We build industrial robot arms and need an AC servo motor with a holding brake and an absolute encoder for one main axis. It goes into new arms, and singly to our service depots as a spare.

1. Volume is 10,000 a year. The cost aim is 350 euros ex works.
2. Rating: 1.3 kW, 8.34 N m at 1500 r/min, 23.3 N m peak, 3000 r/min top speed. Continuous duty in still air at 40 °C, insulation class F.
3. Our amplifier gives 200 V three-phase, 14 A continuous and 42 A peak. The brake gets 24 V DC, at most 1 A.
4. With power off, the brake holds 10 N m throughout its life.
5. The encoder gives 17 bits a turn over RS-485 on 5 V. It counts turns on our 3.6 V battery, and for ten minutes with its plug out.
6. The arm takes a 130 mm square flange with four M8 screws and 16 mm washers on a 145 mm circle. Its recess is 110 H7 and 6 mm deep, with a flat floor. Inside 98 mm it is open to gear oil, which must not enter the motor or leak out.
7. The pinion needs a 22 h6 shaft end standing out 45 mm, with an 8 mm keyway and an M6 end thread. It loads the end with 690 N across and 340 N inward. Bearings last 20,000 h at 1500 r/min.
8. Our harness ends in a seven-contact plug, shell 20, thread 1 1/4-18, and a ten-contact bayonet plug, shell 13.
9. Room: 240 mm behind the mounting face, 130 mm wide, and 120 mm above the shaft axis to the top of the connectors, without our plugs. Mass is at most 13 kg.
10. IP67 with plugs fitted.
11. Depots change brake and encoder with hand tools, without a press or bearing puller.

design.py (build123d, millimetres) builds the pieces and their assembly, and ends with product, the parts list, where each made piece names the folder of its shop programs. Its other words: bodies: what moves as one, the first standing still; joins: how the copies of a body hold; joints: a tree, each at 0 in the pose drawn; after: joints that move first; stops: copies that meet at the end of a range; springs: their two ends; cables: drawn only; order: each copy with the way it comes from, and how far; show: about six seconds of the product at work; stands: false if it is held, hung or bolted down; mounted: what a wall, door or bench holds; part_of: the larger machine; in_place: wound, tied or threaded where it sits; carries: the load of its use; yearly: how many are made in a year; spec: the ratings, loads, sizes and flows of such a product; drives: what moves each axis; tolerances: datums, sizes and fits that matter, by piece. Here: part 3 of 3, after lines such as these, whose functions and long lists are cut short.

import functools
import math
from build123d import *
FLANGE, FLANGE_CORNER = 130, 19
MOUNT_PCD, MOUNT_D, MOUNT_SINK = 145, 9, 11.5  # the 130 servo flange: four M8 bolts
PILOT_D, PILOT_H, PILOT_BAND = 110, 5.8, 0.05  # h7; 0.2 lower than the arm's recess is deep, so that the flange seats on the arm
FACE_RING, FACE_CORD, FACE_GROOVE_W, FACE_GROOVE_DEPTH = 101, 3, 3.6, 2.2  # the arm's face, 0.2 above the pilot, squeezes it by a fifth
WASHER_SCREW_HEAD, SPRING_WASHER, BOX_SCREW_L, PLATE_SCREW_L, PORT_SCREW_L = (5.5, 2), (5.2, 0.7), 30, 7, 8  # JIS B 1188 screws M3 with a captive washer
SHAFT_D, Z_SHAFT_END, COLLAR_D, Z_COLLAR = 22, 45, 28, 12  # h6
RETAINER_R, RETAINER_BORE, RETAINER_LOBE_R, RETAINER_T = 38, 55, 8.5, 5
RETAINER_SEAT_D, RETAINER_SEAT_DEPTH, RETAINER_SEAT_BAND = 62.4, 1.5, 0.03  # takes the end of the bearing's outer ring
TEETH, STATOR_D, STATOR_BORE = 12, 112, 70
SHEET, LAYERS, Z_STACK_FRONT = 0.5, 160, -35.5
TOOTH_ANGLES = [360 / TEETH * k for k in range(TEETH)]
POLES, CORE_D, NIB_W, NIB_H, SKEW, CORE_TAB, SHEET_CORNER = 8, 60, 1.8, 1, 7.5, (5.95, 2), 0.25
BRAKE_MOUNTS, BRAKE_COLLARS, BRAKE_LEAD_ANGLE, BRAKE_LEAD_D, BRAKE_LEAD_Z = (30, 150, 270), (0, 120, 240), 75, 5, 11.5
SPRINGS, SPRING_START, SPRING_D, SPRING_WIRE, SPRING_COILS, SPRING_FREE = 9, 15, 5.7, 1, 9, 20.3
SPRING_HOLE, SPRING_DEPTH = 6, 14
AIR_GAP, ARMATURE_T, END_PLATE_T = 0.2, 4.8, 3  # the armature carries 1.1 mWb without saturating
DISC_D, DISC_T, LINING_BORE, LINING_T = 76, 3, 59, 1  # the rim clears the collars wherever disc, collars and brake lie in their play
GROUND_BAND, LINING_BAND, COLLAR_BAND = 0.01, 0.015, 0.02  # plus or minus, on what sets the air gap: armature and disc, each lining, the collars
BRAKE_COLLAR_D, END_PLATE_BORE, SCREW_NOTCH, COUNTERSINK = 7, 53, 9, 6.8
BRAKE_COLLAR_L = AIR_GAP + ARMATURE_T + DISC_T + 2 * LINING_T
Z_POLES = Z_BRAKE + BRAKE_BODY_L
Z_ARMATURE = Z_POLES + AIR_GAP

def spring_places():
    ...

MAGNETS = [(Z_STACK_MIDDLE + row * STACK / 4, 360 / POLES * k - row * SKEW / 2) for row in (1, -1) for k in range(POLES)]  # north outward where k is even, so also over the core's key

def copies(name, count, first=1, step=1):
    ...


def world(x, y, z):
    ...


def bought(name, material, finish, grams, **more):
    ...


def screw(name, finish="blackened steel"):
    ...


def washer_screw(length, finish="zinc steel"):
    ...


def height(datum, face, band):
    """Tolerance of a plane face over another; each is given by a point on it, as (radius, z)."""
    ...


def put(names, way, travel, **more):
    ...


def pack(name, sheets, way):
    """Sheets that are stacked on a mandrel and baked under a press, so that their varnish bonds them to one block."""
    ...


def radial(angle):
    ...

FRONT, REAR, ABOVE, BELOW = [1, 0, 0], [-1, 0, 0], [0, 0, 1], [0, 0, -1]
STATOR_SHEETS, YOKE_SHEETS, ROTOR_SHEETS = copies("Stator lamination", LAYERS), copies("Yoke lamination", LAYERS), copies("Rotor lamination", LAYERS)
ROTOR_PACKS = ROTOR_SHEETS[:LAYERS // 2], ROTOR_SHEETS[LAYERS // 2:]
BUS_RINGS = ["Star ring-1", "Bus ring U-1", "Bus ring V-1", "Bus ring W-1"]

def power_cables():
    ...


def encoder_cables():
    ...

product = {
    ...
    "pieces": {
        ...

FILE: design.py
        "Earth lug": bought("bare ring terminal 2.5 mm2, M4", "copper, tinned", "tin", 1.2),
        # every screw that goes into metal is set with threadlocker, but for those that have a spring washer
        "Flange screw": screw("ISO4762 M6x20"),
        "Rear screw": screw("ISO4762 M6x40"),
        "Face screw": screw("ISO4762 M5x25"),
        "Brake screw": screw("ISO4762 M4x25"),
        "Cover screw": screw("ISO4762 M3x10"),
        "Collar screw": screw("ISO10642 M3x20", "zinc steel"),
        "Set screw": screw("ISO4026 M3x4"),
        "Base screw": screw("ISO7045 M3x8", "zinc steel"),
        "Port screw": washer_screw(PORT_SCREW_L),
        "Box screw": washer_screw(BOX_SCREW_L),
        "Plate screw": washer_screw(PLATE_SCREW_L, "blackened steel"),
        "Earth screw": screw("ISO7045 M4x8", "zinc steel"),
        "Earth washer": screw("DIN137 M4", "zinc steel"),
        "Board screw": screw("TAPPING 2.2x6.5", "zinc steel"),
    },
    "bodies": {
        "body": ["Frame-1"],
        "rotor": ["Shaft-1", *ROTOR_SHEETS, *copies("Magnet", 2 * POLES), "Magnet band-1", *copies("Balance ring", 2), "Front bearing inner ring-1", "Rear bearing inner ring-1", "Bearing circlip-1",
                  "Hub key-1", "Brake hub-1", "Hub circlip-1", "Friction disc-1", *copies("Friction lining", 2), "Code hub-1", "Set screw-1", "Code disc-1", "Turn magnet-1"],  # the friction disc floats along its hub by half the air gap
        "armature": ["Armature-1"],
    },
    "joins": [
        *[[a, b, "glue"] for sheets in (STATOR_SHEETS, YOKE_SHEETS, *ROTOR_PACKS) for a, b in zip(sheets, sheets[1:])],  # by their bonding varnish
        *[[star, yoke, "press"] for star, yoke in zip(STATOR_SHEETS, YOKE_SHEETS)],
        *[[sheet, "Frame-1", "press"] for sheet in YOKE_SHEETS],
        *[[name, "Shaft-1", "press"] for name in (*ROTOR_SHEETS, *copies("Balance ring", 2), "Front bearing inner ring-1", "Rear bearing inner ring-1")],
        *[[name, ROTOR_SHEETS[LAYERS // 4 if k < POLES else 3 * LAYERS // 4], "glue"] for k, name in enumerate(copies("Magnet", 2 * POLES))],
        ["Magnet band-1", "Magnet-1", "glue"],
        *[[coil, bobbin, "linked"] for coil, bobbin in zip(copies("Coil", TEETH), copies("Bobbin", TEETH))],
        *[[name, "Stator resin-1", "glue"] for name in ("Frame-1", *copies("Bobbin", TEETH), *copies("Coil", TEETH), *copies("Phase separator", TEETH), "Ring carrier-1", *BUS_RINGS)],
        *[[name, "Friction disc-1", "glue"] for name in copies("Friction lining", 2)],
        ["Brake coil-1", "Brake body-1", "glue"], ["Brake potting-1", "Brake body-1", "glue"], ["Lead sleeve-1", "Brake body-1", "press"], ["Brake socket-1", "Wiring plate-1", "glue"],
        *[[name, "Front flange-1", "press"] for name in ("Shaft seal-1", "Front bearing outer ring-1")],
        *[["Creep ring-1", name, "press"] for name in ("Rear housing-1", "Rear bearing outer ring-1")],  # it grips by friction, and lets the bearing slide as the housing grows
        ["Code disc-1", "Code hub-1", "glue"], ["Turn magnet-1", "Code hub-1", "glue"], ["Encoder LED-1", "Encoder base-1", "glue"],
        ["Photodiode array-1", "Encoder board-1", "solder"], ["Grating-1", "Photodiode array-1", "glue"],
        ["Backup capacitor-1", "Capacitor cap-1", "glue"], ["Rating label-1", "Frame-1", "glue"],
    ],
    "joints": [
        {"name": "shaft", "type": "hinge", "on": "body", "moves": "rotor", "at": world(0, 0, 0), "axis": FRONT, "after": {"brake": AIR_GAP}},
        # nine springs of 66 N hold 16 N m, and 12 if the linings' friction falls to 0.3; the coil, hot and on a low supply, pulls the armature back with 860 N
        {"name": "brake", "type": "slide", "on": "body", "moves": "armature", "at": world(0, 0, Z_ARMATURE), "axis": REAR, "range": [0, AIR_GAP]},
    ],
    "stops": [{"joint": "brake", "at": AIR_GAP, "between": ["Armature-1", "Brake body-1"]}, {"joint": "brake", "at": 0, "between": ["Armature-1", "Friction lining-1"]}],
    "springs": [{"copy": f"Brake spring-{k + 1}", "from": ["body", world(x, y, Z_POLES - SPRING_DEPTH)], "to": ["armature", world(x, y, Z_ARMATURE)]} for k, (x, y) in enumerate(spring_places())],
    "drives": [
        {"joint": "shaft", "by": ["Coil-1", "Magnet-1"], "rated": 8.34, "peak": 23.3, "speed": 18000, "brake": True},  # all coils and magnets
    ],
    # Supplies, all from the robot's controller, which has their fuses and the overload trip, and whose emergency stop cuts the first two:
    #   200 V three-phase, 14 A rated and 42 A peak: power contacts 1, 6, 2 (U, V, W) -> sleeved 2 mm2 leads -> bus rings -> four coils a phase -> star ring
    #   24 V DC, 0.81 A: power contacts 7 and 5 -> 0.3 mm2 leads -> plug under the wiring plate -> brake coil. Earth: power contact 4 -> lug on the frame -> the box's bare lands
    #   5 V DC, 0.1 A, RS-485 pair at 4 Mbit/s and 3.6 V battery: encoder contacts 1 to 6 -> J1 of the board; J2 -> backup capacitor; J3 -> encoder LED
    # The plugs at J1 and J2 are not drawn: the leads end at the sockets
    "cables": power_cables() + encoder_cables(),
    "order": [
        {"put": ["Frame-1"]},
        {"group": "stator", "steps": [
            pack("star", STATOR_SHEETS, FRONT), {"put": ["@star"]},
            # each bobbin is wound on a spindle and slid onto its tooth from outside; the yoke then closes the slots
            *[step for k, angle in enumerate(TOOTH_ANGLES, 1) for step in (
                {"group": f"pole {k}", "steps": [{"put": [f"Bobbin-{k}"]}, {"put": [f"Coil-{k}"], "in_place": "wound"}]}, put(f"@pole {k}", radial(angle), 20))],
            *[put(name, radial(angle + 180 / TEETH), 20) for name, angle in zip(copies("Phase separator", TEETH), TOOTH_ANGLES)],
            pack("yoke", YOKE_SHEETS, FRONT), put("@yoke", FRONT, 95), put("Ring carrier-1", REAR, 20), put(BUS_RINGS, REAR, 20)]},
        put("@stator", REAR, 120), {"put": ["Stator resin-1"], "in_place": "poured"},  # into the frame at 180 C, its notch held opposite the lead slot; potted with its leads laid through the slot
        put("Housing O-ring-1", FRONT, 15), put("Housing O-ring-2", REAR, 15),
        {"group": "rotor", "steps": [
            {"put": ["Shaft-1"]}, put("Balance ring-1", REAR, 170),
            pack("front pack", ROTOR_PACKS[0], REAR), put("@front pack", REAR, 170), pack("rear pack", ROTOR_PACKS[1], REAR), put("@rear pack", REAR, 130), put("Balance ring-2", REAR, 100),
            *[put(name, radial(angle), 15) for name, (_, angle) in zip(copies("Magnet", 2 * POLES), MAGNETS)],
            {"put": ["Magnet band-1"], "in_place": "wound"},
            put("Hub key-1", ABOVE, 15), put("Brake hub-1", REAR, 75), put("Hub circlip-1", REAR, 60), put(["Rear bearing inner ring-1", "Rear bearing outer ring-1"], REAR, 35),
            put("Bearing retainer-1", FRONT, 75), put(["Front bearing inner ring-1", "Front bearing outer ring-1"], FRONT, 70), put("Bearing circlip-1", FRONT, 55),
            put("Front flange-1", FRONT, 70), put(copies("Screw seal", 3), FRONT, 15), put(copies("Face screw", 3), FRONT, 35)]},
        put("@rotor", FRONT, 200), put(copies("Flange screw", 4), FRONT, 30),
        {"group": "rear end", "steps": [
            {"put": ["Rear housing-1"]}, put("Creep ring-1", REAR, 15),
            {"group": "brake", "steps": [
                {"put": ["Brake body-1"]}, put("Lead sleeve-1", radial(BRAKE_LEAD_ANGLE), 15), put("Brake coil-1", FRONT, 20),
                {"put": ["Brake potting-1"], "in_place": "poured"}, put(copies("Brake spring", SPRINGS), FRONT, 20),
                put(copies("Brake collar", 3), FRONT, 15), put("Armature-1", FRONT, 15),
                {"group": "disc", "steps": [{"put": ["Friction disc-1"]}, put("Friction lining-1", REAR, 5), put("Friction lining-2", FRONT, 5)]},
                put("@disc", FRONT, 15), put("End plate-1", FRONT, 15), put(copies("Collar screw", 3), FRONT, 20)]},
            put("@brake", FRONT, 45), put(copies("Brake screw", 3), FRONT, 45)]},
        # the springs hold the disc as a mandrel has centred it; the rear bearing guides the last 16 mm, and the shaft is turned until its hub enters the disc, 3 mm before the end
        put("@rear end", REAR, 75), put(copies("Rear screw", 4), REAR, 45), put("Wave washer-1", REAR, 20),
        put("Encoder base-1", REAR, 20), put(copies("Base screw", 3), REAR, 25), put("Encoder LED-1", REAR, 15),
        {"group": "code wheel", "steps": [{"put": ["Code hub-1"]}, put("Code disc-1", REAR, 10), put("Turn magnet-1", REAR, 10)]},
        put("@code wheel", REAR, 20), put("Set screw-1", ABOVE, 10),
        {"group": "board", "steps": [{"put": ["Encoder board-1"]}, put("Photodiode array-1", FRONT, 10), put("Grating-1", FRONT, 10)]},
        put("@board", REAR, 15), put(copies("Board screw", 3), REAR, 15),
        {"group": "cover", "steps": [
            {"put": ["Encoder cover-1"]}, put(copies("Port gasket", 2), ABOVE, 15), put(["Encoder receptacle-1", *copies("Encoder contact", 10)], ABOVE, 20),
            {"group": "cap", "steps": [{"put": ["Capacitor cap-1"]}, put("Backup capacitor-1", BELOW, 25)]},
            put("@cap", ABOVE, 20), put(copies("Port screw", 8), ABOVE, 30)]},
        put("Cover gasket-1", REAR, 30), put("@cover", REAR, 30), put(copies("Cover screw", 4), REAR, 40),  # its leads are plugged in while it is still open
        put("Earth lug-1", ABOVE, 10), put("Earth washer-1", ABOVE, 10), put("Earth screw-1", ABOVE, 15), put("Box gasket-1", ABOVE, 15), put("Connector box-1", ABOVE, 15),
        put("Receptacle gasket-1", ABOVE, 10), put(["Power receptacle-1", *copies("Power contact", 7)], ABOVE, 20), put(copies("Box screw", 4), ABOVE, 35),
        {"group": "lid", "steps": [{"put": ["Wiring plate-1"]}, put("Brake socket-1", BELOW, 10), put("Brake plug-1", FRONT, 10)]},
        put("Plate gasket-1", ABOVE, 10), put("@lid", ABOVE, 15), put(copies("Plate screw", 4), ABOVE, 15),
        put("Shaft seal-1", FRONT, 55), put("Face ring-1", FRONT, 15), put("Rating label-1", ABOVE, 10),
    ],
    "show": [{"move": {"brake": AIR_GAP}, "seconds": 0.5}, {"move": {"shaft": 720}, "seconds": 3}, {"move": {"shaft": 0}, "seconds": 2}, {"move": {"brake": 0}, "seconds": 0.5}],
    "tolerances": {
        "Front flange": height((FLANGE / 2 - 5, 0), (FACE_RING / 2 - 1, PILOT_H), PILOT_BAND),
        "Armature": height((LINING_BORE / 2, 0), (LINING_BORE / 2, ARMATURE_T), GROUND_BAND),
        "Friction disc": height((LINING_BORE / 2, 0), (LINING_BORE / 2, DISC_T), GROUND_BAND),
        "Brake collar": height((BRAKE_COLLAR_D / 2 - 1, 0), (BRAKE_COLLAR_D / 2 - 1, BRAKE_COLLAR_L), COLLAR_BAND),
        "Bearing retainer": height((RETAINER_R - 2, RETAINER_T), (RETAINER_BORE / 2 + 2, RETAINER_T - RETAINER_SEAT_DEPTH), RETAINER_SEAT_BAND),
    },
    "carries": [{"on": ["Shaft-1"], "newtons": 690}],
    "stands": False, "mounted": ["Front flange-1"], "part_of": "industrial robot arm",
    "spec": {
        "grams": 11500,
        "size": [261, 130, 172], "volts": 200, "watts": 1300, "ip": 67,
        "mates": [["Front flange-1", f"PCD {MOUNT_PCD}"], ["Shaft-1", "M6"]],
        "loads": [{"joint": "shaft", "newton_metres": 23.3}, {"on": "Shaft-1", "newtons": 340, "way": REAR, "at": world(0, 0, Z_SHAFT_END)}],
    },
}
